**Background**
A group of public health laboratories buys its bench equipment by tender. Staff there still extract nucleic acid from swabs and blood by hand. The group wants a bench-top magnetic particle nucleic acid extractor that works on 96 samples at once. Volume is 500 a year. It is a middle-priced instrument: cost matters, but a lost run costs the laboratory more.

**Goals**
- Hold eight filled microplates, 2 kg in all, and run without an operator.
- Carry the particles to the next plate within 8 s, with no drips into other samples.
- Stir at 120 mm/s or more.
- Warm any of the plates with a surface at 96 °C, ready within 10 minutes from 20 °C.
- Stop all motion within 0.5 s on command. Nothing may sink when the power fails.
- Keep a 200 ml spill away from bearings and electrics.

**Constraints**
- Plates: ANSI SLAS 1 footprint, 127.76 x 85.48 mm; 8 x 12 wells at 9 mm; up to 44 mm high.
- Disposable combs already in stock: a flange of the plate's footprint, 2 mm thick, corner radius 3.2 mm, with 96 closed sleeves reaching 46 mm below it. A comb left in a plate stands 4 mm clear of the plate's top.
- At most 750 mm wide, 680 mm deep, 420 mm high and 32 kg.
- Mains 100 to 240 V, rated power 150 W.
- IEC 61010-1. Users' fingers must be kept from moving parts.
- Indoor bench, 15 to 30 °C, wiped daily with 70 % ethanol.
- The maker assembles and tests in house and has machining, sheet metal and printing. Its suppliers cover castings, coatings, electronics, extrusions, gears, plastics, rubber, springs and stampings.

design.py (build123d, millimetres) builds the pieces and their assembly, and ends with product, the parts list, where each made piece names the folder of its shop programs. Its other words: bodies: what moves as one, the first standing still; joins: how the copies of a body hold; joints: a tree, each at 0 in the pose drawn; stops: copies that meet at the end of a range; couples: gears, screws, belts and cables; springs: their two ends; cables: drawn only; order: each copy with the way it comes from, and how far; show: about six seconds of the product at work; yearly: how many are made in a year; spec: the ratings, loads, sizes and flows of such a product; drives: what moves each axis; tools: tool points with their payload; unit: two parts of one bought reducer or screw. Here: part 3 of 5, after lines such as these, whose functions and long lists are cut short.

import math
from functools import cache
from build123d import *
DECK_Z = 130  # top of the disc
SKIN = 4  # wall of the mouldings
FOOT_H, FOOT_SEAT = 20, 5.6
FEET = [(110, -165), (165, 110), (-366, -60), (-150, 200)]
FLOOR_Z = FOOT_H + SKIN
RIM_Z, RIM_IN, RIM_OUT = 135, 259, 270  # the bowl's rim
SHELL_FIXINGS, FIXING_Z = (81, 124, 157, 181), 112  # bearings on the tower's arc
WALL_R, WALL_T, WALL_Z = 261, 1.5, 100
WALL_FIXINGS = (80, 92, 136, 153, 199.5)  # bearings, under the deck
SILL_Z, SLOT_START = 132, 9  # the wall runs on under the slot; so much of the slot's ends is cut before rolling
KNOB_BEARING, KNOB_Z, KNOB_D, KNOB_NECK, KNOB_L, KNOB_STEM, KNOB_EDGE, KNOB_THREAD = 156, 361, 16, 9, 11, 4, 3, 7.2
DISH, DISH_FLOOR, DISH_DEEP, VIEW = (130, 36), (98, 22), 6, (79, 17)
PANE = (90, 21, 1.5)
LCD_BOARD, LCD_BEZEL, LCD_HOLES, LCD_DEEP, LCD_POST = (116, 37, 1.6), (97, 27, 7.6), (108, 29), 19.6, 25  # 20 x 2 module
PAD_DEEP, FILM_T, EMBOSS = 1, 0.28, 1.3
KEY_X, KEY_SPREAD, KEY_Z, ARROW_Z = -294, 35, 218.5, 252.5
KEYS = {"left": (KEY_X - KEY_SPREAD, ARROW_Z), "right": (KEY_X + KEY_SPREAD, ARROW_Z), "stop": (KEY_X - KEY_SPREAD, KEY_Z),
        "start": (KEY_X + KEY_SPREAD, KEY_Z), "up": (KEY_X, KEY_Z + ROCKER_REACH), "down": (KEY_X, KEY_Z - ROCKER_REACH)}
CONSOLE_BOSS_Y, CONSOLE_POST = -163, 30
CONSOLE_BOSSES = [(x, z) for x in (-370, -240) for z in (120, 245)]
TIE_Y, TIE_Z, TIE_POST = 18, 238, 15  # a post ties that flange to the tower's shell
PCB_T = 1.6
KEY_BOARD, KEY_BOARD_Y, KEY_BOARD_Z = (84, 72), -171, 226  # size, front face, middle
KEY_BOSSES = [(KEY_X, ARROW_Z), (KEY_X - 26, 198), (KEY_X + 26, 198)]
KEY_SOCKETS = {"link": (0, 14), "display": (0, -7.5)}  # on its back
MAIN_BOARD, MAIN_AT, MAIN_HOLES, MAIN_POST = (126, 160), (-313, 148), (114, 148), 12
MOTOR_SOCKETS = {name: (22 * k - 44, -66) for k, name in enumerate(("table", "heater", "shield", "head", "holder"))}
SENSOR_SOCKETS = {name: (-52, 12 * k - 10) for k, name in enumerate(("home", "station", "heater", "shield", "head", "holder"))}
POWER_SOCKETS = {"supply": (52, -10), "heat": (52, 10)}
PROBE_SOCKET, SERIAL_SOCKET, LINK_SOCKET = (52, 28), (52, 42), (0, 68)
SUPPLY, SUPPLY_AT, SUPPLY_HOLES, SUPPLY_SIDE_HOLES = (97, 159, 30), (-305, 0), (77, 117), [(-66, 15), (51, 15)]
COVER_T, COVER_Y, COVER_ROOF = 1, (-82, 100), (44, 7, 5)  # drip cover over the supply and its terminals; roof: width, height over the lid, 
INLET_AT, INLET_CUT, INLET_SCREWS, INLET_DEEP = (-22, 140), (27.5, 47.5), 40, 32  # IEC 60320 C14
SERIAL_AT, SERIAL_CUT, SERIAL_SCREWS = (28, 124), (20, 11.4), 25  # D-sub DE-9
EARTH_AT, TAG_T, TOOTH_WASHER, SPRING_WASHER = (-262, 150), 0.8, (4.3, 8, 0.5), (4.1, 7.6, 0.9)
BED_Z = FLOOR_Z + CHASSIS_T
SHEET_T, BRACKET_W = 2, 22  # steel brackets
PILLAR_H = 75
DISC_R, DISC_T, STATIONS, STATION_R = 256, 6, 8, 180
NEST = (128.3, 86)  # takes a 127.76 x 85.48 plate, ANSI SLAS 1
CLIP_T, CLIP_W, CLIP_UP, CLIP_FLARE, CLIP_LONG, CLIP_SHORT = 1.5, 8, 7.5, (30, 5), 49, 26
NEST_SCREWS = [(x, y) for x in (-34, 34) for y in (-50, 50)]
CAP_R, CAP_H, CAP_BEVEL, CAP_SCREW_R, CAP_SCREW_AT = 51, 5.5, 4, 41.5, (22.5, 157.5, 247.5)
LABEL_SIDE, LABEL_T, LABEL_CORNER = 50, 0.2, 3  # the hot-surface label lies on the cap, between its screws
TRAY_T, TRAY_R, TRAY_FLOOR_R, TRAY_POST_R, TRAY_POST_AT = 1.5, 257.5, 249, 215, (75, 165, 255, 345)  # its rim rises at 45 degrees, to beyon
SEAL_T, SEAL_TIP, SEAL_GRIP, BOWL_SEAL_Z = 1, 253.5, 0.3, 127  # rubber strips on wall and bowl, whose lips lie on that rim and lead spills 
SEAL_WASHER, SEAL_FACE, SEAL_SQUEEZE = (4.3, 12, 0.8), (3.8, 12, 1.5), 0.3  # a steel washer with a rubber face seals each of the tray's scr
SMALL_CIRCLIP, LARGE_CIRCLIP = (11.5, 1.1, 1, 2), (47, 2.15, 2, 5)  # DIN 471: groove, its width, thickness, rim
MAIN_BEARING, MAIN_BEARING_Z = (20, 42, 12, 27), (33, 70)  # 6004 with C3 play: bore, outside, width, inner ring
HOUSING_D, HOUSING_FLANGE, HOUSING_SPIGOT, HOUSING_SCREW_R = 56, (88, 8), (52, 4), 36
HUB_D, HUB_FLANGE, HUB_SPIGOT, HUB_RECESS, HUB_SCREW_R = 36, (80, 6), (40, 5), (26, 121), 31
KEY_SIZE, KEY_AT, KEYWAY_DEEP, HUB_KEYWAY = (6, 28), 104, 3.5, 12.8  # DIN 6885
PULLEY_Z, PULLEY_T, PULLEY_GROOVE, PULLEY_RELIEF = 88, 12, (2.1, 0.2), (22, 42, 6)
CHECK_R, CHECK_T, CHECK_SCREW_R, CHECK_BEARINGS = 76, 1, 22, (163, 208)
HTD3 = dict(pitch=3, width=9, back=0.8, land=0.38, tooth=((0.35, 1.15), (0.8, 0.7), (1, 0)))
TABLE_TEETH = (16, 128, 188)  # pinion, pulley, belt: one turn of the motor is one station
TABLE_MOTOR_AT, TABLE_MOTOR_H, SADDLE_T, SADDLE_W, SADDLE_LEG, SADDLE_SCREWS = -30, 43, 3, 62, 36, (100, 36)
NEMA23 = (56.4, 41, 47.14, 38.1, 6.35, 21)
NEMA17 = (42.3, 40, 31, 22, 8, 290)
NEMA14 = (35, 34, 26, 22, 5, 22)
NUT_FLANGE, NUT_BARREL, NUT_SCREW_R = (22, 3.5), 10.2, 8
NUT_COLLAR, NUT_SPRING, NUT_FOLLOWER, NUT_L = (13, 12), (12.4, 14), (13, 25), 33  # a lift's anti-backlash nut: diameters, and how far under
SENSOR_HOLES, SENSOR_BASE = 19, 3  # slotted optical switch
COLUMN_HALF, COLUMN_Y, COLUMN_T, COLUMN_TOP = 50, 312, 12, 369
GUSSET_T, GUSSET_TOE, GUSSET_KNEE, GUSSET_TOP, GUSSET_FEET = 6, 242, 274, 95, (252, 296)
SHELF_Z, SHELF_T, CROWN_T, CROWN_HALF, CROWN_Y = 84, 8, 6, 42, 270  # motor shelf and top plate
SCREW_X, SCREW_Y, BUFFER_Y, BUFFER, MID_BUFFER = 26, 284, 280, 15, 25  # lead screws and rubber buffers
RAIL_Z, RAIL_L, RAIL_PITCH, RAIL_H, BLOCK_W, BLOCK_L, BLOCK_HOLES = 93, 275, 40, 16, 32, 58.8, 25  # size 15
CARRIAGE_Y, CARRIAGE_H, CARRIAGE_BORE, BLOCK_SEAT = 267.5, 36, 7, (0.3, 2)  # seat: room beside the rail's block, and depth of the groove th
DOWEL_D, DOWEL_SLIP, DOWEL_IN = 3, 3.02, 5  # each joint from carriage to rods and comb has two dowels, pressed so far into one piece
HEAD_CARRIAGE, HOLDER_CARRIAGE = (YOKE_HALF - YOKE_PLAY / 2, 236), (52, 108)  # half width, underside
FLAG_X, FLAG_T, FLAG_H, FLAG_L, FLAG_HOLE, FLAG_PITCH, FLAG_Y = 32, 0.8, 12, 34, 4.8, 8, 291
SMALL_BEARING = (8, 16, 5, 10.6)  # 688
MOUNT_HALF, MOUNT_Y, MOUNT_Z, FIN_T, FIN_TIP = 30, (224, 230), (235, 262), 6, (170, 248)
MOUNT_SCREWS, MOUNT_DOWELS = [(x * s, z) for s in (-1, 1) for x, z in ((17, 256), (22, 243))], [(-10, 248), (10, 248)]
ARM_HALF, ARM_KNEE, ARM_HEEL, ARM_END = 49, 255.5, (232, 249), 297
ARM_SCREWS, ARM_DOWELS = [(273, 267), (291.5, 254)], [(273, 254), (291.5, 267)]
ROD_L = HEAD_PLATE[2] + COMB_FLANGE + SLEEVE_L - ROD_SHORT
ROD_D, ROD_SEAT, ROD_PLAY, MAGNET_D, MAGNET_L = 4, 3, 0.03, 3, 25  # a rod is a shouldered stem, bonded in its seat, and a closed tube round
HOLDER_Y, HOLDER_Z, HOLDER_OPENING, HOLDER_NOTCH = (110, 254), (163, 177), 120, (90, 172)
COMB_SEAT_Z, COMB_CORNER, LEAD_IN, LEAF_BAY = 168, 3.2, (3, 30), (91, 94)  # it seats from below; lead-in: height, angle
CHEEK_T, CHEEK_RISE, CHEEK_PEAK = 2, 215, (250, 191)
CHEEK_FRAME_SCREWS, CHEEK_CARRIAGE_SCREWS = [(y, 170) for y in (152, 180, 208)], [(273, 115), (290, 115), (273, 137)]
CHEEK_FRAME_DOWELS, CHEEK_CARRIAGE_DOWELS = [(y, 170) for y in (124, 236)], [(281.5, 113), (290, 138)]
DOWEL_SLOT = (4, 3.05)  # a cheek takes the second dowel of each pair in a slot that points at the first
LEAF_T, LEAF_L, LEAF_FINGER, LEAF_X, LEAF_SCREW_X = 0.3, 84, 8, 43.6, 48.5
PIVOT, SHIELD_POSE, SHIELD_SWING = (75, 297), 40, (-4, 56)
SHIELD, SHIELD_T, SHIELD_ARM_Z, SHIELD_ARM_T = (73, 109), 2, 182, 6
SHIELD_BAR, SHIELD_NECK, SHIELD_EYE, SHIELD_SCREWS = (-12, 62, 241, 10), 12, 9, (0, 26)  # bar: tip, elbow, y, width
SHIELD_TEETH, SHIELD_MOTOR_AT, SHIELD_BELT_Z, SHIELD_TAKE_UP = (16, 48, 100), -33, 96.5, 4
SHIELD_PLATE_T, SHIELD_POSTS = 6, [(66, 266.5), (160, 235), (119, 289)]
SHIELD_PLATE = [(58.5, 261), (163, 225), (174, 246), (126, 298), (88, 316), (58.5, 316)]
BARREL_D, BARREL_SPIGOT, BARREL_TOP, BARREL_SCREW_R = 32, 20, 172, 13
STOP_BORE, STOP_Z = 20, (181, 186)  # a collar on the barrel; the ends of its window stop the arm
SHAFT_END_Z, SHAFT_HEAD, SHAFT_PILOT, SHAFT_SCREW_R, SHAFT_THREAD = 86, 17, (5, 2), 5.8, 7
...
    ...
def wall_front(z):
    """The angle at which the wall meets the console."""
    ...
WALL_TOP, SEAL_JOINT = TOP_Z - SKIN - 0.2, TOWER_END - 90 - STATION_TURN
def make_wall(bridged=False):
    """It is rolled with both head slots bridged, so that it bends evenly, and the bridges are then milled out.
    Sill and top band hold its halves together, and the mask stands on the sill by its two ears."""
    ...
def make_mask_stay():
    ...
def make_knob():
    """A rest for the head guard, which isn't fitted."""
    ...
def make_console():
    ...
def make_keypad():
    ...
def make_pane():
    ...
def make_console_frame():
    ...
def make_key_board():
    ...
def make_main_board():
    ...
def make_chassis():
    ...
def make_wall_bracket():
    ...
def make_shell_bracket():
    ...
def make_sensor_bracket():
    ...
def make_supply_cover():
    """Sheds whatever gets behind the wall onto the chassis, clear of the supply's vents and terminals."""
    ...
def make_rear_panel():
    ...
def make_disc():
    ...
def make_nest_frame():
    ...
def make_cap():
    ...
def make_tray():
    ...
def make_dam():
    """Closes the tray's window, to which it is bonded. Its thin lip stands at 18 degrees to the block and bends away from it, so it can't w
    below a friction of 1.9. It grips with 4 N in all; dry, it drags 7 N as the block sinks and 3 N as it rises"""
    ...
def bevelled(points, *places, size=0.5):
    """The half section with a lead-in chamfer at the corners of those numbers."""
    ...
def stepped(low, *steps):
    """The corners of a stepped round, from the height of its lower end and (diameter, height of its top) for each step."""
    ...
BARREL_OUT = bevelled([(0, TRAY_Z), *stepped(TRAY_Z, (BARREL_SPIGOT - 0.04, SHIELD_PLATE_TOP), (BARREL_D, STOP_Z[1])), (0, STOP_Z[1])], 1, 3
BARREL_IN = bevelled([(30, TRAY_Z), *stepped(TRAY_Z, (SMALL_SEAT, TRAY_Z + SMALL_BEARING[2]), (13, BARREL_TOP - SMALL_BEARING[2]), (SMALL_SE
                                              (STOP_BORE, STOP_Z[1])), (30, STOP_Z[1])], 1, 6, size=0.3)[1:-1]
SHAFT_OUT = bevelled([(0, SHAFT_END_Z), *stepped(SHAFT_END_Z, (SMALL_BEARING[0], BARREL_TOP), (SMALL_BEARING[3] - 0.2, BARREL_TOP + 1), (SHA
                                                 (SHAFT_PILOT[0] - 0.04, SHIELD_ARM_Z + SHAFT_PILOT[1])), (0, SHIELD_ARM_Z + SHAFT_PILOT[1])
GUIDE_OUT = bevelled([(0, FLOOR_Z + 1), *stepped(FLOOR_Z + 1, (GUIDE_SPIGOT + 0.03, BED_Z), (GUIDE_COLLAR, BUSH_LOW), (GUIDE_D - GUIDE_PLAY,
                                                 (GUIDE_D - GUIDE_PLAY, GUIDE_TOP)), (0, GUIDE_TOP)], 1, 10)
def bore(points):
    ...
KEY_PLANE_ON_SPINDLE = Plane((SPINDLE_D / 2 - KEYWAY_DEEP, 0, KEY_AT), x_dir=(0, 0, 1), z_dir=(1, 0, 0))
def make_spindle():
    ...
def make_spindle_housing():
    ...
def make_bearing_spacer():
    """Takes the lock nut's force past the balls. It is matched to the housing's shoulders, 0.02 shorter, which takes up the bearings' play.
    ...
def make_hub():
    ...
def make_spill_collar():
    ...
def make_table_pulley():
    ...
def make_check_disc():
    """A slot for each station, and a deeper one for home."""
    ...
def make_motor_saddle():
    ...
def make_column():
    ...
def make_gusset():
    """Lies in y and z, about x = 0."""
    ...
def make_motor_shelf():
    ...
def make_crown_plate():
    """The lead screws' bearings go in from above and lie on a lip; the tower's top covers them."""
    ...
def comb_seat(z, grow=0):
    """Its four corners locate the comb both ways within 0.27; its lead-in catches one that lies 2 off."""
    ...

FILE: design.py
def make_holder_frame():
    (front, back), (low, top), half = HOLDER_Y, HOLDER_Z, HOLDER_CARRIAGE[0]
    with BuildPart() as frame:
        with BuildSketch(level(low)):
            with Locations((0, (front + back) / 2)):
                Rectangle(2 * half, back - front)
            with Locations(CENTRE):
                RectangleRounded(NEST[1], HOLDER_OPENING, COMB_CORNER, mode=Mode.SUBTRACT)
                RectangleRounded(*LEAF_BAY, COMB_CORNER, mode=Mode.SUBTRACT)
        extrude(amount=top - low)
        extrude(comb_seat(low), amount=COMB_SEAT_Z - low, mode=Mode.SUBTRACT)
        loft([comb_seat(low, LEAD_IN[0] * math.tan(math.radians(LEAD_IN[1]))), comb_seat(low + LEAD_IN[0])], ruled=True, mode=Mode.SUBTRACT)
        with BuildSketch(facing(front)):  # the head dips into this notch
            with Locations((0, HOLDER_NOTCH[1])):
                RectangleRounded(HOLDER_NOTCH[0], 20, 3, align=(Align.CENTER, Align.MIN))
        extrude(amount=front - back, mode=Mode.SUBTRACT)
        drill(both_sides(CHEEK_FRAME_SCREWS, half), 3, half - LEAF_BAY[0] / 2)
        dowel_hole(both_sides(CHEEK_FRAME_DOWELS, half), DOWEL_D, DOWEL_IN + 1)
        tap(within(LEAVES, on(LEAF_HOLES, top)), 3, 7)
    return frame.part


def make_holder_cheek(slotted=True):
    """Lies in y and z, about x = 0. On frame and carriage, a reamed hole places it and a milled slot keeps it from turning."""
    (front, back), (low, top), (_, foot) = HOLDER_Y, HOLDER_Z, HOLDER_CARRIAGE
    with BuildPart() as cheek:
        with BuildSketch(Plane.YZ) as outline:
            Polygon((front, low), (back - 2, low), (CARRIAGE_Y, CARRIAGE_TOP["holder"] - 2), (CARRIAGE_Y, foot), (BLOCK_Y, foot), (BLOCK_Y, CARRIAGE_TOP["holder"]),
                    (CARRIAGE_Y, CHEEK_PEAK[1]), CHEEK_PEAK, (CHEEK_RISE, top + 1), (front, top + 1), align=None)
            fillet(outline.vertices(), 2)
            for hole, slot in (CHEEK_FRAME_DOWELS, CHEEK_CARRIAGE_DOWELS):
                with Locations(hole):
                    Circle(DOWEL_SLIP / 2, mode=Mode.SUBTRACT)
                if slotted:
                    with Locations(slot):
                        SlotOverall(*DOWEL_SLOT, rotation=math.degrees(math.atan2(slot[1] - hole[1], slot[0] - hole[0])), mode=Mode.SUBTRACT)
        extrude(amount=CHEEK_T / 2, both=True)
        drill([Pos(CHEEK_T / 2, y, z) * RIGHT for y, z in CHEEK_FRAME_SCREWS], CLEAR[3], CHEEK_T)
        drill([Pos(CHEEK_T / 2, y, z) * RIGHT for y, z in CHEEK_CARRIAGE_SCREWS], CLEAR[4], CHEEK_T)
    return cheek.part


def make_comb_leaf():
    """Two fingers snap under the comb's flange, which then bends each by 0.55 (2 N). The four take about 20 N to enter and 25 N to leave:
    the magnet head, going 5 past its seat, pushes the comb out."""
    with BuildPart() as leaf:
        extrude(fold(LEAF_PATH, LEAF_T, 4 * LEAF_T), amount=LEAF_L / 2, both=True)
        with BuildSketch(level(HOLDER_Z[1] + 1)):
            with Locations((LEAF_BAY[0] / 2 + 0.6, 0)):
                Rectangle(10, LEAF_L - 2 * LEAF_FINGER, align=(Align.MAX, Align.CENTER))
        extrude(amount=-25, mode=Mode.SUBTRACT)
        drill(on(LEAF_HOLES, HOLDER_Z[1] + LEAF_T), CLEAR[3], LEAF_T)
    return leaf.part


def make_flag():
    with BuildPart() as flag:
        extrude(fold(FLAG_PATH, FLAG_T), amount=FLAG_L / 2, both=True)
        drill(on([(FLAG_HOLE, (k - 1.5) * FLAG_PITCH) for k in range(4)], FLAG_T), CLEAR[3], FLAG_T)
    return flag.part


# ================================================================ drip shield; its moving pieces are built about the pivot
def make_drip_shield():
    """Covers the 99 x 63 grid and 5 more all round."""
    with BuildPart() as shield:
        with BuildSketch(level(SHIELD_ARM_Z - SHIELD_T)) as outline:
            with Locations((-PIVOT[0], STATION_R - PIVOT[1])):
                Rectangle(*SHIELD)
            with Locations((SHIELD[0] / 2 - PIVOT[0], ELBOW[1] + SHIELD_BAR[3] / 2)):
                Rectangle(SHIELD[0] / 2 - SHIELD_BAR[0], 20, align=Align.MAX)
            fillet(outline.vertices(), 2)
        extrude(amount=SHIELD_T)
        countersink(on(SHIELD_HOLES, SHIELD_ARM_Z - SHIELD_T, DOWN), 3, SHIELD_T)
    return shield.part


def make_shield_arm():
    top, tip = SHIELD_ARM_Z + SHIELD_ARM_T, (SHIELD_BAR[0] - PIVOT[0] + SHIELD_BAR[3] / 2, ELBOW[1])
    with BuildPart() as arm:
        with BuildSketch(level(SHIELD_ARM_Z)):
            Circle(SHIELD_EYE)
            SlotCenterPoint((ELBOW[0] / 2, ELBOW[1] / 2), ELBOW, SHIELD_NECK)
            SlotCenterPoint(((ELBOW[0] + tip[0]) / 2, ELBOW[1]), ELBOW, SHIELD_BAR[3])
        extrude(amount=SHIELD_ARM_T)
        drill([Pos(0, 0, top)], SHAFT_PILOT[0], SHIELD_ARM_T)
        drill(on(SHAFT_SCREWS, top), CLEAR[3], SHIELD_ARM_T)
        drill(on(SHIELD_HOLES, top), 3, SHIELD_ARM_T)
    return arm.part


SHIELD_HUB_Z = TRAY_Z - 1  # the pulleys' hubs end here
SHAFT_FLAT = (SHIELD_HUB_Z - 3.5, 6, 0.5)  # middle, length, depth


def make_shield_shaft():
    with BuildPart() as shaft:
        add(turned(SHAFT_OUT))
        with Locations(Rot(0, 0, SHIELD_FLAT_AT) * Pos(SMALL_BEARING[0] / 2, 0, SHAFT_FLAT[0])):
            Box(2 * SHAFT_FLAT[2], SMALL_BEARING[0], SHAFT_FLAT[1], mode=Mode.SUBTRACT)
        tap(on(SHAFT_SCREWS, SHIELD_ARM_Z), 3, 5)
        tap([Pos(0, 0, SHAFT_END_Z) * DOWN], 3, SHAFT_THREAD)
    return shaft.part


def make_shield_barrel():
    with BuildPart() as barrel:
        add(turned(BARREL_OUT))
        bore(BARREL_IN)
        tap(on(BARREL_SCREWS, SHIELD_PLATE_TOP, DOWN), 3, 8)
        with BuildSketch(level(STOP_Z[0])):  # all that the arm's neck sweeps
            left, right = (NECK_BEARING + end for end in SHIELD_SWING)
            near = [polar(SHIELD_NECK / 2, left - 90), polar(SHIELD_NECK / 2, right + 90)]
            Polygon(near[0], polar(BARREL_D, left, near[0]), polar(BARREL_D, right, near[1]), near[1], align=None)
        extrude(amount=STOP_Z[1] - STOP_Z[0], mode=Mode.SUBTRACT)
    return barrel.part


def make_shield_plate():
    with BuildPart() as plate:
        with BuildSketch(level(TRAY_Z)) as outline:
            Polygon(*SHIELD_PLATE, align=None)
            fillet(outline.vertices(), 4)
            with Locations(SHIELD_DRIVE):  # the motor slides to tension the belt
                SlotCenterToCenter(SHIELD_TAKE_UP, NEMA14[3] + 0.5, mode=Mode.SUBTRACT)
                with Locations(*corners(NEMA14[2], NEMA14[2])):
                    SlotCenterToCenter(SHIELD_TAKE_UP, CLEAR[3], mode=Mode.SUBTRACT)
        extrude(amount=SHIELD_PLATE_T)
        drill(on([PIVOT], SHIELD_PLATE_TOP), BARREL_SPIGOT, SHIELD_PLATE_T)
        drill(within(Pos(*PIVOT), on(BARREL_SCREWS, TRAY_Z, DOWN)), CLEAR[3], SHIELD_PLATE_T)
        drill(on(SHIELD_POSTS, SHIELD_PLATE_TOP), CLEAR[4], SHIELD_PLATE_T)
    return plate.part


def make_shield_vane():
    with BuildPart() as vane:
        extrude(fold(VANE_PATH, FLAG_T), amount=4.5, both=True)
        drill([UP], CLEAR[3], FLAG_T)
    return vane.part


# ================================================================ heater
def station_plate(size, z, corner):
    with BuildSketch(level(z)) as outline:
        with Locations(CENTRE):
            RectangleRounded(*size[:2], corner)
    return outline.sketch


def make_heater_bridge():
    top = BRIDGE_Z + BRIDGE[2]
    with BuildPart() as bridge:
        extrude(station_plate(BRIDGE, BRIDGE_Z, 5), amount=BRIDGE[2])
        drill(on([CENTRE], top), NEMA17[3] + 0.4, BRIDGE[2])
        drill(on(BRIDGE_FEET + HEATER_MOTOR_SCREWS, top), CLEAR[3], BRIDGE[2])
    return bridge.part


def make_guide_rod():
    return turned(GUIDE_OUT)


def make_heater_carrier():
    with BuildPart() as carrier:
        extrude(station_plate(CARRIER, CARRIER_Z, 8), amount=CARRIER[2])
        drill(on(GUIDES, CARRIER_TOP), BUSH[1], CARRIER[2])
        drill(on([CENTRE], CARRIER_TOP), NUT_BARREL + 0.2, CARRIER[2])
        drill(on(HEATER_NUT_SCREWS, CARRIER_TOP), CLEAR[3], CARRIER[2])
        drill(on(FLOAT_AT, CARRIER_TOP), 5, CARRIER[2])
        drill([HEATER_CLIP_AT[0]], 4, CARRIER[2])
        drill(on(FLOAT_STOP_AT, CARRIER_TOP) + FLAG_SCREWS["heater"], 3, CARRIER[2])
    return carrier.part


def make_float_spring():
    """The four carry block and plate; they give way only if the comb presses on the wells."""
    with BuildPart() as spring:
        Cylinder(SPRING[0] / 2, FLOAT_L - INSULATOR_T, align=LOW)
        Cylinder(SPRING[0] / 2 - SPRING[1], FLOAT_L - INSULATOR_T, align=LOW, mode=Mode.SUBTRACT)
    return spring.part


def make_insulator():
    low = HOT_Z - INSULATOR_T
    with BuildPart() as insulator:
        extrude(station_plate(HOT_PLATE, low, 5), amount=INSULATOR_T)
        with BuildSketch(level(low)):
            with Locations(CUTOUT_AT):
                SlotOverall(36, 21)
        extrude(amount=INSULATOR_T, mode=Mode.SUBTRACT)
        drill(on([CENTRE, PROBE_AT], HOT_Z), 12, INSULATOR_T)
        drill(on(FLOAT_AT, HOT_Z), FLOAT_HOLE, INSULATOR_T)
        countersink(on(INSULATOR_AT, low, DOWN), 3, INSULATOR_T)
    return insulator.part

def make_hot_plate():
    with BuildPart() as plate:
        extrude(station_plate(HOT_PLATE, HOT_Z, 5), amount=HOT_PLATE[2])
        drill(on([CENTRE] + FLOAT_AT, BLOCK_Z), 11, HOT_PLATE[2])
        drill([Pos(HOT_PLATE[0] / 2, y, CARTRIDGE_Z) * RIGHT for _, y in CARTRIDGE_SETS], CARTRIDGE[0], HOT_PLATE[0])
        drill(on(CARTRIDGE_SETS, BLOCK_Z), 3, BLOCK_Z - CARTRIDGE_Z)
        drill(on(INSULATOR_AT + CUTOUT_EARS + [PROBE_AT], BLOCK_Z), 3, HOT_PLATE[2])
        drill(on(BLOCK_SCREW_AT, BLOCK_Z), 2.5, HOT_PLATE[2])
    return plate.part


def make_heating_block():
    top = BLOCK_Z + BLOCK[2]
    with BuildPart() as block:
        extrude(station_plate(BLOCK, BLOCK_Z - SKIRT_H, BLOCK_CORNER), amount=SKIRT_H + BLOCK[2])
        extrude(station_plate([v - 2 * SKIRT_T for v in BLOCK], BLOCK_Z - SKIRT_H, BLOCK_CORNER - SKIRT_T), amount=SKIRT_H, mode=Mode.SUBTRACT)
        drill(on(SET_RELIEF_AT, BLOCK_Z, DOWN), *SET_RELIEF)
        with Locations(*on(GRID, top)):
            Cone(0, CUP[0] / 2, CUP[1], align=HIGH, mode=Mode.SUBTRACT)
        with Locations(*on(BLOCK_SCREW_AT, top)):
            CounterBoreHole(CLEAR[2.5] / 2, 2.5, BLOCK_SCREW_DEEP, BLOCK[2])
    return block.part


# ================================================================ bought parts
HEADS = {"ISO4762": {2.5: (4.5, 2.5), 3: (5.5, 3), 4: (7, 4), 5: (8.5, 5), 6: (10, 6)}, "ISO7380": {2.5: (4.7, 1.5), 3: (5.7, 1.65), 4: (7.6, 2.2)}}
SOCKET = {2.5: 1.5, 3: 2, 4: 2.5, 5: 3, 6: 4}


@cache
def make_screw(name):
    standard, size = name.split()
    d, length = map(float, size.lstrip("M").split("x"))
    r, top = d / 2, 0
    shank = [(0, -length), (0.77 * r, -length), (r, 0.12 * d - length)]
    if standard == "TAPPING":
        return turned([(0, -length), (0.2 * r, -length), (r, 0.8 * d - length), (r, 0), (1.9 * r, 0), (1.9 * r, r), (1.25 * r, 0.83 * d), (0, 0.83 * d)])
    if standard == "ISO10642":
        head = [(r, -0.62 * d), (1.12 * d, 0)]
    elif standard == "ISO4026":
        head = [(r, 0)]
    else:
        across, top = HEADS[standard][d]
        rim = [(across / 2, 0.9 * top), (0.45 * across, top)] if standard == "ISO4762" else [(across / 2, 0.15 * top), (0.42 * across, 0.55 * top), (0.22 * across, top)]
        head = [(r, 0), (across / 2, 0), *rim]
    with BuildPart() as screw:
        add(turned(shank + head + [(0, top)]))
        with BuildSketch(level(top)):
            RegularPolygon(SOCKET[d] / 2 * {"ISO4762": 1.25, "ISO4026": 0.75}.get(standard, 1), 6, major_radius=False)
        extrude(amount=-0.4 * d, mode=Mode.SUBTRACT)
    return screw.part


def make_ring(inner, outer, height):
    with BuildPart() as washer:
        Cylinder(outer / 2, height, align=LOW)
        Cylinder(inner / 2, height, align=LOW, mode=Mode.SUBTRACT)
    return washer.part


def make_insert():
    with BuildPart() as insert:
        Cylinder(2.5, 8, align=HIGH)
        drill([UP], 4, 8)
    return insert.part


def make_clinch_nut(m):
    across, height = {3: (6.3, 1.5), 4: (7.9, 2)}[m]
    return turned([(m / 2, -0.9), *stepped(-0.9, (CLINCH[m], 0), (across, height)), (m / 2, height)])


def make_hex_nut(m):
    with BuildPart() as nut:
        with BuildSketch():
            RegularPolygon(HEX_NUT[m][0] / 2, 6, major_radius=False, rotation=30)
            Circle(m / 2, mode=Mode.SUBTRACT)
        extrude(amount=HEX_NUT[m][1])
    return nut.part


def lip_strip(r, top, a0, a1):
    """Stuck to a face of radius r between two angles from the station; its lip presses on the tray's rim."""
    rim = lambda at, t=0: (at, TRAY_Z + TRAY_T / 2 + at - TRAY_FLOOR_R + (TRAY_T / 2 + t) * math.sqrt(2))
    with BuildPart() as strip:
        with BuildSketch(Plane((0, 0, 0), x_dir=(*polar(1, 90 + a0), 0), z_dir=(*polar(1, a0), 0))):
            Polygon(rim(SEAL_TIP, -SEAL_GRIP), rim(TRAY_R), rim(r), (r, top), (r - SEAL_T, top), rim(r - SEAL_T, SEAL_T), rim(SEAL_TIP - SEAL_T / math.sqrt(2), SEAL_T), align=None)
        revolve(axis=Axis.Z, revolution_arc=a1 - a0)
    return strip.part


def make_wall_seal():
    return lip_strip(WALL_R, SILL_Z, SEAL_JOINT, wall_front(DECK_Z))


def make_bowl_seal():
    return lip_strip(RIM_IN - 0.2, BOWL_SEAL_Z, wall_front(DECK_Z), 360 + SEAL_JOINT)


def make_pin(d, length):
    return turned(bevelled([(0, 0), (d / 2, 0), (d / 2, length), (0, length)], 1, 2, size=0.1 * d))


def make_inner_ring(size):
    return make_ring(size[0], size[3], size[2])


def make_outer_ring(size):
    """With balls and seals, which lie 0.3 below its faces."""
    _, outer, width, inner = size
    lip = (outer - (inner - size[0])) / 2
    return turned([(inner / 2 + 0.05, 0.3), (lip, 0.3), (lip, 0), (outer / 2, 0), (outer / 2, width), (lip, width), (lip, width - 0.3), (inner / 2 + 0.05, width - 0.3)])


def make_standoff(m, length):
    """Male and female; the stud points down from z = 0."""
    with BuildPart() as standoff:
        with BuildSketch():
            RegularPolygon({3: 2.75, 4: 3.5}[m], 6, major_radius=False)
        extrude(amount=length)
        Cylinder(m / 2, 2 * m, align=HIGH)
        drill([Pos(0, 0, length)], m, 2.5 * m)
    return standoff.part


def make_foot():
    with BuildPart() as foot:
        Cone(16, 19, FOOT_H, align=HIGH)
        fillet(foot.edges().group_by(Axis.Z)[0], 2)
        drill([UP], 6.4, FOOT_H)
        drill([Pos(0, 0, -FOOT_SEAT)], 13, FOOT_H)
    return foot.part


def make_buffer(height, d=BUFFER):
    with BuildPart() as buffer:
        Cylinder(d / 2, height, align=LOW)
        Cylinder(2, 6, align=HIGH)
    return buffer.part


def make_lock_nut():
    with BuildPart() as nut:
        add(turned([(10, 0), (16, 0), (16, 4.5), (13, 6), (10, 6)]))
        with PolarLocations(16, 4):
            Box(4, 4, 12, mode=Mode.SUBTRACT)
    return nut.part


def make_key():
    with BuildPart() as key:
        with BuildSketch():
            SlotOverall(KEY_SIZE[1], KEY_SIZE[0])
        extrude(amount=KEY_SIZE[0])
    return key.part


def make_stepper(size):
    """Flange on z = 0, body below, socket for its lead at -y."""
    side, length, pitch, pilot, shaft, _ = size
    with BuildPart() as motor:
        Box(side, side, length, align=HIGH)
        chamfer(motor.edges().filter_by(Axis.Z), 4)
        Cylinder(pilot / 2, 1.6 if size == NEMA23 else 2, align=LOW)
        drill([Pos(0, 0, 2)], shaft + 0.1, length - 1.6)
        if size == NEMA23:
            drill(on(corners(pitch, pitch), 0), 5.1, 5)
            with Locations(*on(corners(pitch + 6, pitch + 6), -5)):
                Box(15, 15, length, align=HIGH, mode=Mode.SUBTRACT)
        else:
            drill(on(corners(pitch, pitch), 0), 3, 4.5)
        with Locations((0, -side / 2, 5 - length)):
            Box(14, 6, 6)
    return motor.part


def make_stepper_shaft(size):
    """A D shaft with its flat at +x, or the lead screw."""
    _, length, _, _, d, reach = size
    with BuildPart() as shaft:
        add(turned(bevelled([(0, 3.8 - length), (d / 2, 3.8 - length), (d / 2, reach), (0, reach)], 2)))
        if d < 8:
            with Locations((d / 2, 0, reach)):
                Box(1, d, 17, align=HIGH, mode=Mode.SUBTRACT)
    return shaft.part


def make_lead_nut(hole):
    """The flange stands on z = 0, the barrel points down."""
    with BuildPart() as nut:
        add(turned([(0, -10), *stepped(-10, (NUT_BARREL, 0), NUT_FLANGE, (NUT_BARREL, 5)), (0, 5)]))
        drill([Pos(0, 0, 5)], NEMA17[4], 15)
        drill(on(ring(NUT_SCREW_R, 4), NUT_FLANGE[1]), hole, NUT_FLANGE[1])
    return nut.part


def make_lift_nut():
    """A spring between the collar and a keyed follower presses the two halves onto opposite flanks of the screw."""
    with BuildPart() as nut:
        add(make_lead_nut(CLEAR[3]))
        add(turned([(0, -NUT_L), *stepped(-NUT_L, *[(d, -below) for d, below in (NUT_FOLLOWER, NUT_SPRING, NUT_COLLAR)], (NUT_BARREL, 0)), (0, 0)]))
        drill([UP], NEMA17[4], NUT_L)
    return nut.part


def make_timing_pulley(form, teeth, shaft, hub):
    """The hub's end on z = 0, a groove and the set screw at +x."""
    r, depth, face = teeth * form["pitch"] / math.tau - form["land"], form["tooth"][0][1] + 0.1, form["width"] + 1
    with BuildPart() as pulley:
        with BuildSketch(level(8)):
            Circle(r)
            with PolarLocations(r, teeth):
                SlotOverall(2 * depth, 0.64 * form["pitch"], mode=Mode.SUBTRACT)
        extrude(amount=face)
        with Locations((0, 0, 7), (0, 0, 8 + face)):
            Cylinder(r + 1.8, 1, align=LOW)
        Cylinder(hub / 2, 7, align=LOW)
        drill([DOWN], shaft, 9 + face)
        drill([Pos(hub / 2, 0, 3.5) * RIGHT], 3, hub / 2)
    return pulley.part


def make_belt(form, teeth):
    """Round a pinion at the origin and a pulley on +x."""
    r1, r2, span, slant, run = belt_layout(form, teeth)

    def point(s, h):
        if s < run:
            return (r1 + h) * math.sin(slant) + s * math.cos(slant), (r1 + h) * math.cos(slant) - s * math.sin(slant)
        if (s := s - run) < r2 * (math.pi - 2 * slant):
            return polar(r2 + h, 90 - math.degrees(slant + s / r2), (span, 0))
        if (s := s - r2 * (math.pi - 2 * slant)) < run:
            return span + (r2 + h) * math.sin(slant) - s * math.cos(slant), -(r2 + h) * math.cos(slant) - s * math.sin(slant)
        return polar(r1 + h, math.degrees(slant - (s - run) / r1) - 90)

    tooth = [(-u, h) for u, h in form["tooth"][::-1]] + list(form["tooth"])
    inside = [point((k + 0.5) * form["pitch"] + u, -form["land"] - h) for k in range(teeth[2]) for u, h in tooth]
    a, b = point(0, form["back"]), point(run, form["back"])
    with BuildPart() as belt:
        with BuildLine() as back:
            Line(a, b)
            ThreePointArc(b, (span + r2 + form["back"], 0), (b[0], -b[1]))
            Line((b[0], -b[1]), (a[0], -a[1]))
            ThreePointArc((a[0], -a[1]), (-r1 - form["back"], 0), a)
        extrude(Face(back.wire(), [Wire.make_polygon(inside)]), amount=form["width"] / 2, both=True)
    return belt.part


def rail_section(play):
    half = [(7.5 + play, -play), (7.5 + play, 4.5), (6.3 + play, 5.8), (6.3 + play, 6.8), (7.5 + play, 8), (7.5 + play, 10 + play)]
    with BuildSketch(Plane.XZ) as section:
        Polygon(*half, *[(-x, z) for x, z in half[::-1]], align=None)
    return section.sketch


def make_rail():
    with BuildPart() as rail:
        extrude(rail_section(0), amount=RAIL_L / 2, both=True)
        with Locations(*[(0, k * RAIL_PITCH, 10) for k in range(-3, 4)]):
            CounterBoreHole(1.75, 3, 4.5)
    return rail.part


def make_rail_block():
    with BuildPart() as block:
        with Locations((0, 0, RAIL_H)):
            Box(BLOCK_W, BLOCK_L, RAIL_H - 4, align=HIGH)
        extrude(rail_section(0.03), amount=BLOCK_L, both=True, mode=Mode.SUBTRACT)
        drill(on(corners(BLOCK_HOLES, BLOCK_HOLES), RAIL_H), 3, 4)
    return block.part


def make_sensor():
    """The vane passes along y; the lead leaves at +y."""
    with BuildPart() as sensor:
        with BuildSketch():
            SlotOverall(SENSOR_HOLES + 7, 7)
        extrude(amount=SENSOR_BASE)
        with Locations((-4.5, 0, 0), (4.5, 0, 0)):
            Box(4, 7, 12, align=LOW)
        drill(on(ring(SENSOR_HOLES / 2, 2), SENSOR_BASE), 3.2, SENSOR_BASE)
    return sensor.part


def make_bush():
    shaft, outer, length, flange, t = BUSH
    with BuildPart() as bush:
        add(turned(bevelled([(0, t - length), *stepped(t - length, (outer + 0.03, 0), (flange, t)), (0, t)], 1, size=0.4)))  # r6, for an H7 seat
        drill([Pos(0, 0, t)], shaft, length)
    return bush.part


def make_circlip(size):
    groove, _, t, rim = size
    with BuildPart() as clip:
        add(make_ring(groove, groove + 2 * rim, t))
        Box(0.25 * groove, groove, t, align=(Align.CENTER, Align.MAX, Align.MIN), mode=Mode.SUBTRACT)
    return clip.part


def make_shoulder_screw():
    with BuildPart() as screw:
        add(turned([(0, -9.5), *stepped(-9.5, (5, 0), (5.98, FLOAT_L), (10, FLOAT_L + 4.5)), (0, FLOAT_L + 4.5)]))
        with BuildSketch(level(FLOAT_L + 4.5)):
            RegularPolygon(1.5, 6, major_radius=False)
        extrude(amount=-2.4, mode=Mode.SUBTRACT)
    return screw.part


def make_cutout():
    """The sensing face on z = 0, the tabs above."""
    with BuildPart() as cutout:
        with BuildSketch():
            SlotOverall(CUTOUT_SCREWS + 8, 8)
        extrude(amount=0.7)
        Cylinder(8.5, 2, align=LOW)
        Cylinder(7.5, 11, align=LOW)
        with Locations((-4.5, 0, 11), (4.5, 0, 11)):
            Box(0.8, 6.3, 7, align=LOW)
        drill(on(ring(CUTOUT_SCREWS / 2, 2), 0.7), CLEAR[3], 0.7)
    return cutout.part


def make_probe():
    with BuildPart() as probe:
        with BuildSketch():
            RegularPolygon(3, 6, major_radius=False)
        extrude(amount=8)
        Cylinder(1.5, 6, align=HIGH)
    return probe.part


def clip_eye(d):
    """From a P-clip's screw to the middle of its loop; the cable runs along y."""
    return Pos(d / 2 + 6, 0, d / 2 + 1)


def make_p_clip(d):
    with BuildPart() as clip:
        with Locations((-4.5, 0, 0)):
            Box(d / 2 + 10.5, 10, 2, align=(Align.MIN, Align.CENTER, Align.MIN))
        with Locations(clip_eye(d) * FRONT):
            Cylinder(d / 2 + 1, 10)
            Cylinder(d / 2, 10, mode=Mode.SUBTRACT)
        drill([Pos(0, 0, 2)], 4.3, 2)
    return clip.part


def make_ring_terminal():
    with BuildPart() as terminal:
        add(make_ring(4.3, 8, TAG_T))
        with Locations((3, 0, 0)):
            Box(6, 4, TAG_T, align=(Align.MIN, Align.CENTER, Align.MIN))
        with Locations(Pos(8, 0, 2.3) * RIGHT):
            Cylinder(2.3, 10, align=LOW)
    return terminal.part


SUPPLY_ENDS = [(SUPPLY[0] / 2 - 8 - 9.5 * k, SUPPLY[1] / 2 - 2, 12) for k in range(7)]  # L, N, earth, -V, -V, +V, +V


def make_supply():
    w, length, h = SUPPLY
    with BuildPart() as supply:
        Box(w, length, 1.5, align=LOW)
        with Locations((0, -8.5, 0)):
            Box(w, length - 17, h, align=LOW)
        with Locations((SUPPLY_ENDS[3][0], length / 2 - 9.5, 0)):  # terminals under their cover
            Box(68, 15, h - 5, align=LOW)
        with Locations((0, -8.5, h)):
            with GridLocations(10, 14, 8, 9):
                Cylinder(3, 2, mode=Mode.SUBTRACT)
        drill(on(corners(*SUPPLY_HOLES), 0, DOWN), 3, 3)
        drill(COVER_HOLES, 3, 5)
    return supply.part


def make_inlet():
    with BuildPart() as inlet:
        with BuildSketch():
            RectangleRounded(31, 51.5, 2)
            SlotOverall(INLET_SCREWS + 10, 10)
        extrude(amount=3)
        with BuildSketch():
            RectangleRounded(INLET_CUT[0] - 0.4, INLET_CUT[1] - 0.4, 2.3)
        extrude(amount=-INLET_DEEP)
        with BuildSketch(level(3)):
            with Locations((0, -13.5)):
                Polygon((-12.3, -8.3), (12.3, -8.3), (12.3, 3.3), (7.3, 8.3), (-7.3, 8.3), (-12.3, 3.3), align=None)
        extrude(amount=-16.5, mode=Mode.SUBTRACT)
        with Locations((-7, -15.5, -13.5), (7, -15.5, -13.5), (0, -11.5, -13.5)):
            Box(2, 4, 15, align=LOW)
        with Locations((0, 0.3, 3)):  # fuse drawer
            Box(23, 7, 0.6, align=LOW)
        with Locations(Pos(0, 14, 3) * Rot(0, -9, 0)):  # rocker
            Box(18, 12.6, 5)
        countersink(on(ring(INLET_SCREWS / 2, 2), 3), 3, 3)
    return inlet.part


def make_serial_port():
    with BuildPart() as port:
        with BuildSketch():
            RectangleRounded(31, 12.6, 1)
        extrude(amount=1)
        with BuildSketch(level(1)) as shell:
            Trapezoid(17, 8.4, 80)
            fillet(shell.vertices(), 2)
        extrude(amount=6)
        with BuildSketch():
            RectangleRounded(SERIAL_CUT[0] - 0.8, SERIAL_CUT[1] - 0.8, 2)
        extrude(amount=-9)
        drill(on([(2.77 * (k - 2), -1.4) for k in range(5)] + [(2.77 * (k - 1.5), 1.4) for k in range(4)], 7), 1.1, 5)
        drill(on(ring(SERIAL_SCREWS / 2, 2), 1), 3, 1)
    return port.part


def make_display():
    with BuildPart() as display:
        Box(*LCD_BOARD, align=HIGH)
        Box(*LCD_BEZEL, align=LOW)
        drill(on(corners(*LCD_HOLES), 0), 3.5, PCB_T)
        with Locations((0, -LCD_BOARD[1] / 2 + 3, -PCB_T)):  # its header, with the plug on it
            Box(41, 4, 11, align=HIGH)
    return display.part


def plunger(z):
    """The stock height of switch that ends just behind the film, for a key at that height."""
    return math.floor(2 * (KEY_BOARD_Y - face_y(z) - PAD_DEEP + EMBOSS - 0.4)) / 2


def make_tact_switch(height):
    with BuildPart() as switch:
        Box(6, 6, 3.5, align=LOW)
        Cylinder(1.75, height, align=LOW)
    return switch.part


XH2, XH3, XH4, VH2, MINI_FIT2, IDC10, IDC16 = (7.4, 5.8, 10), (9.9, 5.8, 10), (12.4, 5.8, 10), (7.9, 8.5, 16), (9.6, 5.4, 23), (20.3, 8.9, 14), (27.9, 8.9, 14)


def make_socket(size):
    """A keyed header with its plug in."""
    with BuildPart() as socket:
        Box(size[0], size[1], 0.7 * size[2], align=LOW)
        Box(size[0] - 1.2, size[1] - 1.4, size[2], align=LOW)
    return socket.part


def make_hot_label():
    """Warns of the heating block, which can be touched through an empty nest."""
    with BuildPart() as label:
        with BuildSketch() as outline:
            RegularPolygon(LABEL_SIDE / math.sqrt(3), 3, rotation=90)
            fillet(outline.vertices(), LABEL_CORNER)
        extrude(amount=LABEL_T)
    return label.part


def make_magnet():
    with BuildPart() as magnet:
        Cylinder(MAGNET_D / 2, MAGNET_L, align=LOW)
    return magnet.part


def make_cartridge():
    with BuildPart() as cartridge:
        Cylinder(CARTRIDGE[0] / 2 - 0.02, CARTRIDGE[1], align=LOW)
    return cartridge.part


# ================================================================ where the pieces stand
def at_station(places):
    return within(STATION, places)


def station_point(x, y, z):
    return (STATION * Pos(x, y, z)).position


AT_PIVOT = STATION * Pos(*PIVOT, 0)
TABLE_MOTOR = TABLE_DRIVE * Pos(0, 0, TABLE_MOTOR_H) * Rot(0, 0, 90)
TABLE_SHAFT = TABLE_DRIVE * Pos(0, 0, TABLE_MOTOR_H) * Rot(0, 0, TABLE_PHASES[0])
TABLE_BELT_Z = PULLEY_Z + PULLEY_T / 2 - BED_Z
TABLE_PINION = TABLE_DRIVE * Pos(0, 0, TABLE_BELT_Z - 13) * Rot(0, 0, TABLE_PHASES[0])
LIFT_MOTORS = at_station(on(LEAD_SCREWS.values(), SHELF_Z))
LIFT_NUTS = at_station([Pos(*at, CARRIAGE_TOP[name]) for name, at in LEAD_SCREWS.items()])
CROWN_BEARINGS = at_station(on(LEAD_SCREWS.values(), COLUMN_TOP + CROWN_T - SMALL_BEARING[2]))
SHIELD_MOTOR = STATION * SHIELD_DRIVE * Pos(0, 0, SHIELD_PLATE_TOP) * Rot(0, 0, 90) * DOWN
SHIELD_ROTOR = STATION * SHIELD_DRIVE * Pos(0, 0, SHIELD_PLATE_TOP) * Rot(0, 0, SHIELD_PHASES[0]) * DOWN
SHIELD_PINION = SHIELD_ROTOR * Pos(0, 0, SHIELD_PLATE_TOP - SHIELD_HUB_Z)
SHIELD_PULLEY = SWUNG * Pos(0, 0, SHIELD_HUB_Z) * Rot(0, 0, SHIELD_FLAT_AT) * DOWN
SHIELD_BEARINGS = within(AT_PIVOT, [Pos(0, 0, z) for z in (TRAY_Z, BARREL_TOP - SMALL_BEARING[2])])
VANE = AT_PIVOT * Pos(0, 0, SHAFT_END_Z) * Rot(0, 0, VANE_PARKED - SHIELD_SWING[1] + SHIELD_POSE)
HEATER_MOTOR = STATION * Pos(*CENTRE, BRIDGE_Z)
CARTRIDGES = at_station([Pos(-CARTRIDGE[1] / 2, y, CARTRIDGE_Z) * RIGHT for _, y in CARTRIDGE_SETS])
CUTOUT, PROBE = (STATION * Pos(*at, HOT_Z) * DOWN for at in (CUTOUT_AT, PROBE_AT))
SUPPLY_PLACE, DISPLAY = Pos(*SUPPLY_AT, BED_Z), LCD_PLANE.offset(-LCD_DEEP).location
# The inlet's earth goes on first, on a toothed washer and under a nut of its own; the supply's lies on that nut, under a second.
EARTH_TAGS = [Pos(*EARTH_AT, BED_Z + TOOTH_WASHER[2] + k * (TAG_T + SPRING_WASHER[2] + HEX_NUT[4][1])) * Rot(0, 0, a) for k, a in enumerate((100, 255))]
TRAY_WASHERS = along(PILLARS[:len(TRAY_POST_AT)], PILLAR_H + TRAY_T + SEAL_FACE[2] - SEAL_SQUEEZE)
ROD_TIPS = at_station(on(GRID, MOUNT_Z[0] - ROD_L))
BOSS_ENDS = [Pos(x, CONSOLE_BOSS_Y, z) * BACK for x, z in CONSOLE_BOSSES]
SWITCHES = {name: Pos(x, KEY_BOARD_Y, z) * FRONT for name, (x, z) in KEYS.items()}
MAIN_SOCKETS = {"motor": MOTOR_SOCKETS, "sensor": SENSOR_SOCKETS, **{name: {"power": at} for name, at in POWER_SOCKETS.items()}, "probe": {"block": PROBE_SOCKET},
                "serial": {"port": SERIAL_SOCKET}, "link": {"keys": LINK_SOCKET}}
SOCKET_SIZES = {"motor": XH4, "sensor": XH3, "supply": VH2, "heat": MINI_FIT2, "probe": XH2, "serial": XH3, "link": IDC10}
SOCKETS = {kind: {name: MAIN_PLANE.location * Pos(*at, PCB_T) for name, at in row.items()} for kind, row in MAIN_SOCKETS.items()}
KEY_BOARD_SOCKETS = {name: KEY_PLANE.location * Pos(*at, 0) * DOWN for name, at in KEY_SOCKETS.items()}


def set_screw(pulley, shaft):
    """It bears on the shaft's flat."""
    return pulley * Pos(shaft / 2 - 0.5 + 4, 0, 3.5) * RIGHT


CAP, BUTTON, SUNK, GRUB = "ISO4762 M", "ISO7380 M", "ISO10642 M", "ISO4026 M"
# The lock nut, the set screws and all screws on moving bodies are set with medium threadlocker.
SCREWS = {
    "Foot screw": (CAP + "6x20", on(FEET, FOOT_H - FOOT_SEAT, DOWN)),
    "Supply screw": (SUNK + "3x12", on(corners(*SUPPLY_HOLES, SUPPLY_AT), FLOOR_Z, DOWN)),
    "Bracket screw": (BUTTON + "4x10", BRACKET_SCREWS),
    "Console frame screw": (BUTTON + "4x10", FRAME_FEET),
    "Cover screw": (BUTTON + "3x5", within(SUPPLY_PLACE, along(COVER_HOLES, COVER_T))),
    "Clip screw": (BUTTON + "4x8", along([*LOOM_CLIPS, *at_station(HEATER_CLIP_AT + LEAD_CLIP_AT)], 2)),
    "Earth stud": (SUNK + "4x25", on([EARTH_AT], FLOOR_Z, DOWN)),
    "Wall screw": (BUTTON + "4x6", WALL_SCREWS),
    "Ear screw": (BUTTON + "3x5", at_station(EAR_SCREWS)),
    "Stay screw": (BUTTON + "3x6", at_station(STAY_SCREWS)),
    "Knob screw": (BUTTON + "3x8", [radial(KNOB_BEARING, WALL_R + WALL_T, KNOB_Z).location]),
    "Shell screw": (BUTTON + "4x10", along(SHELL_SCREWS, 0.02)),
    "Console screw": (BUTTON + "4x8", CONSOLE_FIXINGS),
    "Key board screw": ("TAPPING 2.2x6.5", [Pos(x, KEY_BOARD_Y + PCB_T, z) * BACK for x, z in KEY_BOSSES]),
    "Main board screw": (BUTTON + "3x6", along(MAIN_FIXINGS, MAIN_POST + PCB_T)),
    "Display screw": (BUTTON + "3x6", along(LCD_FIXINGS, LCD_POST + PCB_T)),
    "Inlet screw": (SUNK + "3x8", within(PANEL, along(INLET_EARS, 3))),
    "Port screw": (BUTTON + "2.5x6", within(PANEL, along(SERIAL_EARS, 1))),
    "Sensor screw": (BUTTON + "3x8", [place for ears in SENSOR_EARS.values() for place in along(ears, SENSOR_BASE)]),
    "Flag screw": (BUTTON + "3x6", at_station([place for holes in FLAG_SCREWS.values() for place in along(holes, FLAG_T)])),
    "Housing screw": (CAP + "5x16", on(HOUSING_SCREWS, BED_Z + HOUSING_FLANGE[1])),
    "Check disc screw": (BUTTON + "3x8", on(CHECK_SCREWS, PULLEY_Z - CHECK_T, DOWN)),
    "Hub screw": (CAP + "6x16", [Pos(0, 0, HUB_RECESS[1] + 1.5)]),
    "Disc screw": (SUNK + "5x12", on(HUB_SCREWS, DECK_Z)),
    "Cap screw": (CAP + "2.5x8", on(CAP_SCREWS, DECK_Z + CAP_H - 3)),
    "Nest screw": (BUTTON + "3x6", within(NESTS, on(NEST_SCREWS, DISC_Z - CLIP_T, DOWN))),
    "Tray screw": (BUTTON + "4x10", along(TRAY_WASHERS, SEAL_WASHER[2])),
    "Saddle screw": (CAP + "4x12", within(TABLE_DRIVE, on(SADDLE_FEET, SADDLE_T))),
    "Table motor screw": (CAP + "4x10", within(TABLE_MOTOR, on(corners(NEMA23[2], NEMA23[2]), -5, DOWN))),
    "Pulley set screw": (GRUB + "3x4", [set_screw(TABLE_PINION, NEMA23[4]), set_screw(SHIELD_PINION, NEMA14[4]), set_screw(SHIELD_PULLEY, SMALL_BEARING[0])]),
    "Column screw": (SUNK + "5x20", at_station(on(COLUMN_FOOT, FLOOR_Z, DOWN))),
    "Gusset foot screw": (SUNK + "3x16", at_station(on(GUSSET_FOOT, FLOOR_Z, DOWN))),
    "Gusset screw": (CAP + "4x12", at_station(both_sides(GUSSET_TO_COLUMN + GUSSET_TO_SHELF, COLUMN_HALF + GUSSET_T))),
    "Rail screw": (CAP + "3x12", at_station(along(RAIL_SCREWS, 5.5))),
    "Lift motor screw": (BUTTON + "3x12", at_station(on(LIFT_MOTOR_SCREWS, SHELF_TOP))),
    "Crown screw": (SUNK + "4x12", at_station(on(CROWN_AT, COLUMN_TOP + CROWN_T))),
    "Carriage screw": (CAP + "3x25", at_station([place for holes in BLOCK_SCREWS_AT.values() for place in along(holes, -CARRIAGE_BORE)])),
    "Nut screw": (CAP + "3x8", at_station([place for name, holes in NUT_SCREWS.items() for place in on(holes, CARRIAGE_TOP[name] + NUT_FLANGE[1])])),
    "Arm screw": (BUTTON + "4x16", at_station(both_sides(ARM_SCREWS, ARM_HALF))),
    "Mount screw": (SUNK + "3x12", at_station([Pos(x, MOUNT_Y[0], z) * FRONT for x, z in MOUNT_SCREWS])),
    "Head screw": (SUNK + "3x12", at_station(on(HEAD_SCREW_AT, HEAD_Z, DOWN))),
    "Frame screw": (BUTTON + "3x8", at_station(both_sides(CHEEK_FRAME_SCREWS, HOLDER_CARRIAGE[0] + CHEEK_T))),
    "Cheek screw": (BUTTON + "4x10", at_station(both_sides(CHEEK_CARRIAGE_SCREWS, HOLDER_CARRIAGE[0] + CHEEK_T))),

    "Leaf screw": (BUTTON + "3x6", at_station(within(LEAVES, on(LEAF_HOLES, HOLDER_Z[1] + LEAF_T)))),
    "Shield plate screw": (BUTTON + "4x12", at_station(on(SHIELD_POSTS, SHIELD_PLATE_TOP))),
    "Barrel screw": (CAP + "3x12", within(AT_PIVOT, on(BARREL_SCREWS, TRAY_Z, DOWN))),
    "Shield motor screw": (CAP + "3x10", at_station(SHIELD_MOTOR_SCREWS)),
    "Vane screw": (BUTTON + "3x6", [VANE * Pos(0, 0, -FLAG_T) * DOWN]),
    "Shield arm screw": (CAP + "3x10", within(SWUNG, on(SHAFT_SCREWS, SHIELD_ARM_Z + SHIELD_ARM_T))),
    "Shield screw": (SUNK + "3x8", within(SWUNG, on(SHIELD_HOLES, SHIELD_ARM_Z - SHIELD_T, DOWN))),
    "Bridge screw": (BUTTON + "3x8", at_station(on(BRIDGE_FEET, BRIDGE_Z + BRIDGE[2]))),
    "Heater motor screw": (BUTTON + "3x6", at_station(on(HEATER_MOTOR_SCREWS, BRIDGE_Z + BRIDGE[2]))),
    "Heater nut screw": (CAP + "3x10", at_station(on(HEATER_NUT_SCREWS, CARRIER_TOP))),
    "Insulator screw": (SUNK + "3x12", at_station(on(INSULATOR_AT, HOT_Z - INSULATOR_T, DOWN))),
    "Cartridge set screw": (GRUB + "3x3", at_station(on(CARTRIDGE_SETS, BLOCK_Z - 0.03))),
    "Cutout screw": (BUTTON + "3x6", at_station(on(CUTOUT_EARS, HOT_Z - 0.7, DOWN))),
    "Heating block screw": (CAP + "2.5x12", at_station(on(BLOCK_SCREW_AT, BLOCK_Z + BLOCK[2] - BLOCK_SCREW_DEEP))),
}

NUTS = {  # self-clinching, wherever a screw or stud ends in sheet: thread, places, the copies that they are pressed into
    "Wall nut": (4, within(WALL_BRACKETS, [Pos(SHEET_T, 0, FIXING_Z - BED_Z) * RIGHT]), [f"Wall bracket-{k + 1}" for k in range(len(WALL_FIXINGS))]),
    "Shell nut": (4, within(SHELL_BRACKETS, [Pos(-SHEET_T, 0, FIXING_Z - BED_Z) * LEFT]), [f"Shell bracket-{k + 1}" for k in range(len(SHELL_FIXINGS))]),
    "Saddle nut": (4, within(TABLE_MOTOR, on(corners(NEMA23[2], NEMA23[2]), SADDLE_T)), 4 * ["Motor saddle-1"]),
    "Sensor nut": (3, far_side(SENSOR_EARS["station"] + SENSOR_EARS["home"], SHEET_T), 2 * ["Sensor bracket-1"] + 2 * ["Sensor bracket-2"]),
    "Frame nut": (3, far_side(MAIN_FIXINGS + LCD_FIXINGS, SHEET_T), 8 * ["Console frame-1"]),
    "Tie nut": (4, far_side([TIE], SHEET_T), ["Console frame-1"]),
    "Inlet nut": (3, within(PANEL, far_side(INLET_EARS, SHEET_T)), 2 * ["Rear panel-1"]),
    "Stay nut": (3, at_station(far_side(EAR_SCREWS, 2 * WALL_T)), 2 * ["Mask stay-1"]),
}


def copies(piece, places):
    return [place * piece for place in places]


def screws(name):
    return copies(make_screw(SCREWS[name][0]), SCREWS[name][1])


def nuts(name):
    return copies(make_clinch_nut(NUTS[name][0]), NUTS[name][1])


if __name__ == "__main__":
    assembly = Compound(children=[
        Location() * make_chassis(),  # Chassis-1
        Location() * make_base(),  # Base-1
        *copies(make_foot(), on(FEET, FOOT_H)),  # Foot
        Location() * make_tower_shell(),  # Tower shell-1
        STATION * make_wall(),  # Wall-1
        STATION * make_mask_stay(),  # Mask stay-1
        KNOB_PLACE * make_knob(),  # Knob-1
        *copies(make_wall_bracket(), WALL_BRACKETS),  # Wall bracket
        *copies(make_shell_bracket(), SHELL_BRACKETS),  # Shell bracket
        Location() * make_console(),  # Console-1
        Location() * make_keypad(),  # Keypad-1
        LCD_PLANE.offset(-DISH_DEEP - SKIN - PANE[2]).location * make_pane(),  # Pane-1
        *copies(make_insert(), BOSS_ENDS),  # Insert
        *copies(make_standoff(4, CONSOLE_POST), BOSS_ENDS),  # Console post
        Location() * make_console_frame(),  # Console frame-1
        TIE * make_standoff(4, TIE_POST),  # Tie post-1
        KEY_PLANE.location * make_key_board(),  # Key board-1
        *copies(make_tact_switch(plunger(ARROW_Z)), [SWITCHES["left"], SWITCHES["right"]]),  # Arrow switch
        *copies(make_tact_switch(plunger(KEY_Z)), [SWITCHES["stop"], SWITCHES["start"]]),  # Run switch
        SWITCHES["up"] * make_tact_switch(plunger(KEYS["up"][1])),  # Up switch-1
        SWITCHES["down"] * make_tact_switch(plunger(KEYS["down"][1])),  # Down switch-1
        KEY_BOARD_SOCKETS["display"] * make_socket(IDC16),  # Display socket-1
        *copies(make_standoff(3, LCD_POST), [*LCD_FIXINGS, *along(SENSOR_EARS["shield"], -LCD_POST)]),  # Long post
        DISPLAY * make_display(),  # Display-1
        *copies(make_standoff(3, MAIN_POST), [*MAIN_FIXINGS, *at_station(on(BRIDGE_FEET, BED_Z))]),  # Short post
        MAIN_PLANE.location * make_main_board(),  # Main board-1
        *copies(make_socket(XH4), SOCKETS["motor"].values()),  # Motor socket
        *copies(make_socket(XH3), [*SOCKETS["sensor"].values(), SOCKETS["serial"]["port"]]),  # Signal socket
        SOCKETS["supply"]["power"] * make_socket(VH2),  # Power socket-1
        SOCKETS["heat"]["power"] * make_socket(MINI_FIT2),  # Heater socket-1
        SOCKETS["probe"]["block"] * make_socket(XH2),  # Probe socket-1
        *copies(make_socket(IDC10), [SOCKETS["link"]["keys"], KEY_BOARD_SOCKETS["link"]]),  # Link socket
        SUPPLY_PLACE * make_supply(),  # Power supply-1
        SUPPLY_PLACE * make_supply_cover(),  # Supply cover-1
        PANEL * make_rear_panel(),  # Rear panel-1
        PANEL * INLET * make_inlet(),  # Mains inlet-1
        PANEL * SERIAL * make_serial_port(),  # Serial port-1
        *copies(make_hex_nut(2.5), within(PANEL, far_side(SERIAL_EARS, SHEET_T))),  # Port nut
        *copies(make_ring_terminal(), EARTH_TAGS),  # Earth tag
        Pos(*EARTH_AT, BED_Z) * make_ring(*TOOTH_WASHER),  # Toothed washer-1
        *copies(make_ring(*SPRING_WASHER), along(EARTH_TAGS, TAG_T)),  # Earth washer
        *copies(make_hex_nut(4), along(EARTH_TAGS, TAG_T + SPRING_WASHER[2])),  # Earth nut
        *copies(make_p_clip(LEAD_CLIP_D), at_station(LEAD_CLIP_AT)),  # Lead clip
        LOOM_CLIPS[0] * make_p_clip(LOOM_D),  # Loom clip-1
        LOOM_CLIPS[1] * make_p_clip(TABLE_CLIP_D),  # Table loom clip-1
        *copies(make_p_clip(HEATER_CLIP_D), at_station(HEATER_CLIP_AT)),  # Heater loom clip
        *copies(make_sensor(), SENSORS.values()),  # Sensor
        *copies(make_sensor_bracket(), SENSOR_BRACKETS),  # Sensor bracket
        *copies(make_flag(), at_station(FLAGS.values())),  # Flag
        *copies(make_standoff(4, PILLAR_H), PILLARS),  # Pillar
        Pos(0, 0, TRAY_Z) * make_tray(),  # Tray-1
        *copies(make_ring(*SEAL_WASHER), TRAY_WASHERS),  # Sealing washer
        *copies(make_ring(*SEAL_FACE), along(TRAY_WASHERS, -SEAL_FACE[2])),  # Sealing washer face
        STATION * Pos(*CENTRE, TRAY_Z + TRAY_T) * make_dam(),  # Spill dam-1
        STATION * make_wall_seal(),  # Wall seal-1
        STATION * make_bowl_seal(),  # Bowl seal-1
        Location() * make_spill_collar(),  # Spill collar-1
        Pos(0, 0, TRAY_Z - LARGE_CIRCLIP[2]) * make_circlip(LARGE_CIRCLIP),  # Collar circlip-1
        Location() * make_spindle_housing(),  # Spindle housing-1
        *copies(make_outer_ring(MAIN_BEARING), [Pos(0, 0, z) for z in MAIN_BEARING_Z]),  # Spindle bearing outer
        *copies(make_inner_ring(MAIN_BEARING), [Pos(0, 0, z) for z in MAIN_BEARING_Z]),  # Spindle bearing inner
        Location() * make_spindle(),  # Spindle-1
        Location() * make_bearing_spacer(),  # Bearing spacer-1
        Pos(0, 0, MAIN_BEARING_Z[0] - 6) * make_lock_nut(),  # Lock nut-1
        KEY_PLANE_ON_SPINDLE.location * make_key(),  # Key-1
        Location() * make_table_pulley(),  # Table pulley-1
        Pos(0, 0, PULLEY_Z - CHECK_T) * make_check_disc(),  # Check disc-1
        Location() * make_hub(),  # Hub-1
        Pos(0, 0, HUB_RECESS[1]) * make_ring(6.4, 25, 1.5),  # Hub washer-1
        Pos(*HUB_DOWEL[0], DISC_Z - 5) * make_pin(4, 10),  # Hub dowel-1
        Location() * make_disc(),  # Disc-1
        *copies(make_nest_frame(), along(NESTS, DISC_Z)),  # Nest frame
        Pos(0, 0, DECK_Z) * make_cap(),  # Hub cap-1
        Pos(0, 0, DECK_Z + CAP_H) * make_hot_label(),  # Hot label-1
        TABLE_DRIVE * make_motor_saddle(),  # Motor saddle-1
        TABLE_MOTOR * make_stepper(NEMA23),  # Table motor-1
        TABLE_SHAFT * make_stepper_shaft(NEMA23),  # Table motor shaft-1
        TABLE_PINION * make_timing_pulley(HTD3, TABLE_TEETH[0], NEMA23[4], 16),  # Table pinion-1
        TABLE_DRIVE * Pos(0, 0, TABLE_BELT_Z) * make_belt(HTD3, TABLE_TEETH),  # Table belt-1
        STATION * make_column(),  # Column-1
        *copies(make_pin(4, 16), at_station(on(COLUMN_PINS, BED_Z - 8))),  # Column dowel
        *copies(make_gusset(), at_station([Pos(s * (COLUMN_HALF + GUSSET_T / 2), 0, 0) for s in (-1, 1)])),  # Gusset
        STATION * make_motor_shelf(),  # Motor shelf-1
        STATION * make_crown_plate(),  # Crown plate-1
        STATION * Pos(0, COLUMN_Y, RAIL_Z + RAIL_L / 2) * FRONT * make_rail(),  # Rail-1
        *copies(make_rail_block(), at_station([Pos(0, COLUMN_Y, low + CARRIAGE_H / 2) * FRONT for _, low in CARRIAGES.values()])),  # Rail block
        LIFT_MOTORS[0] * make_stepper(NEMA17),  # Head motor-1
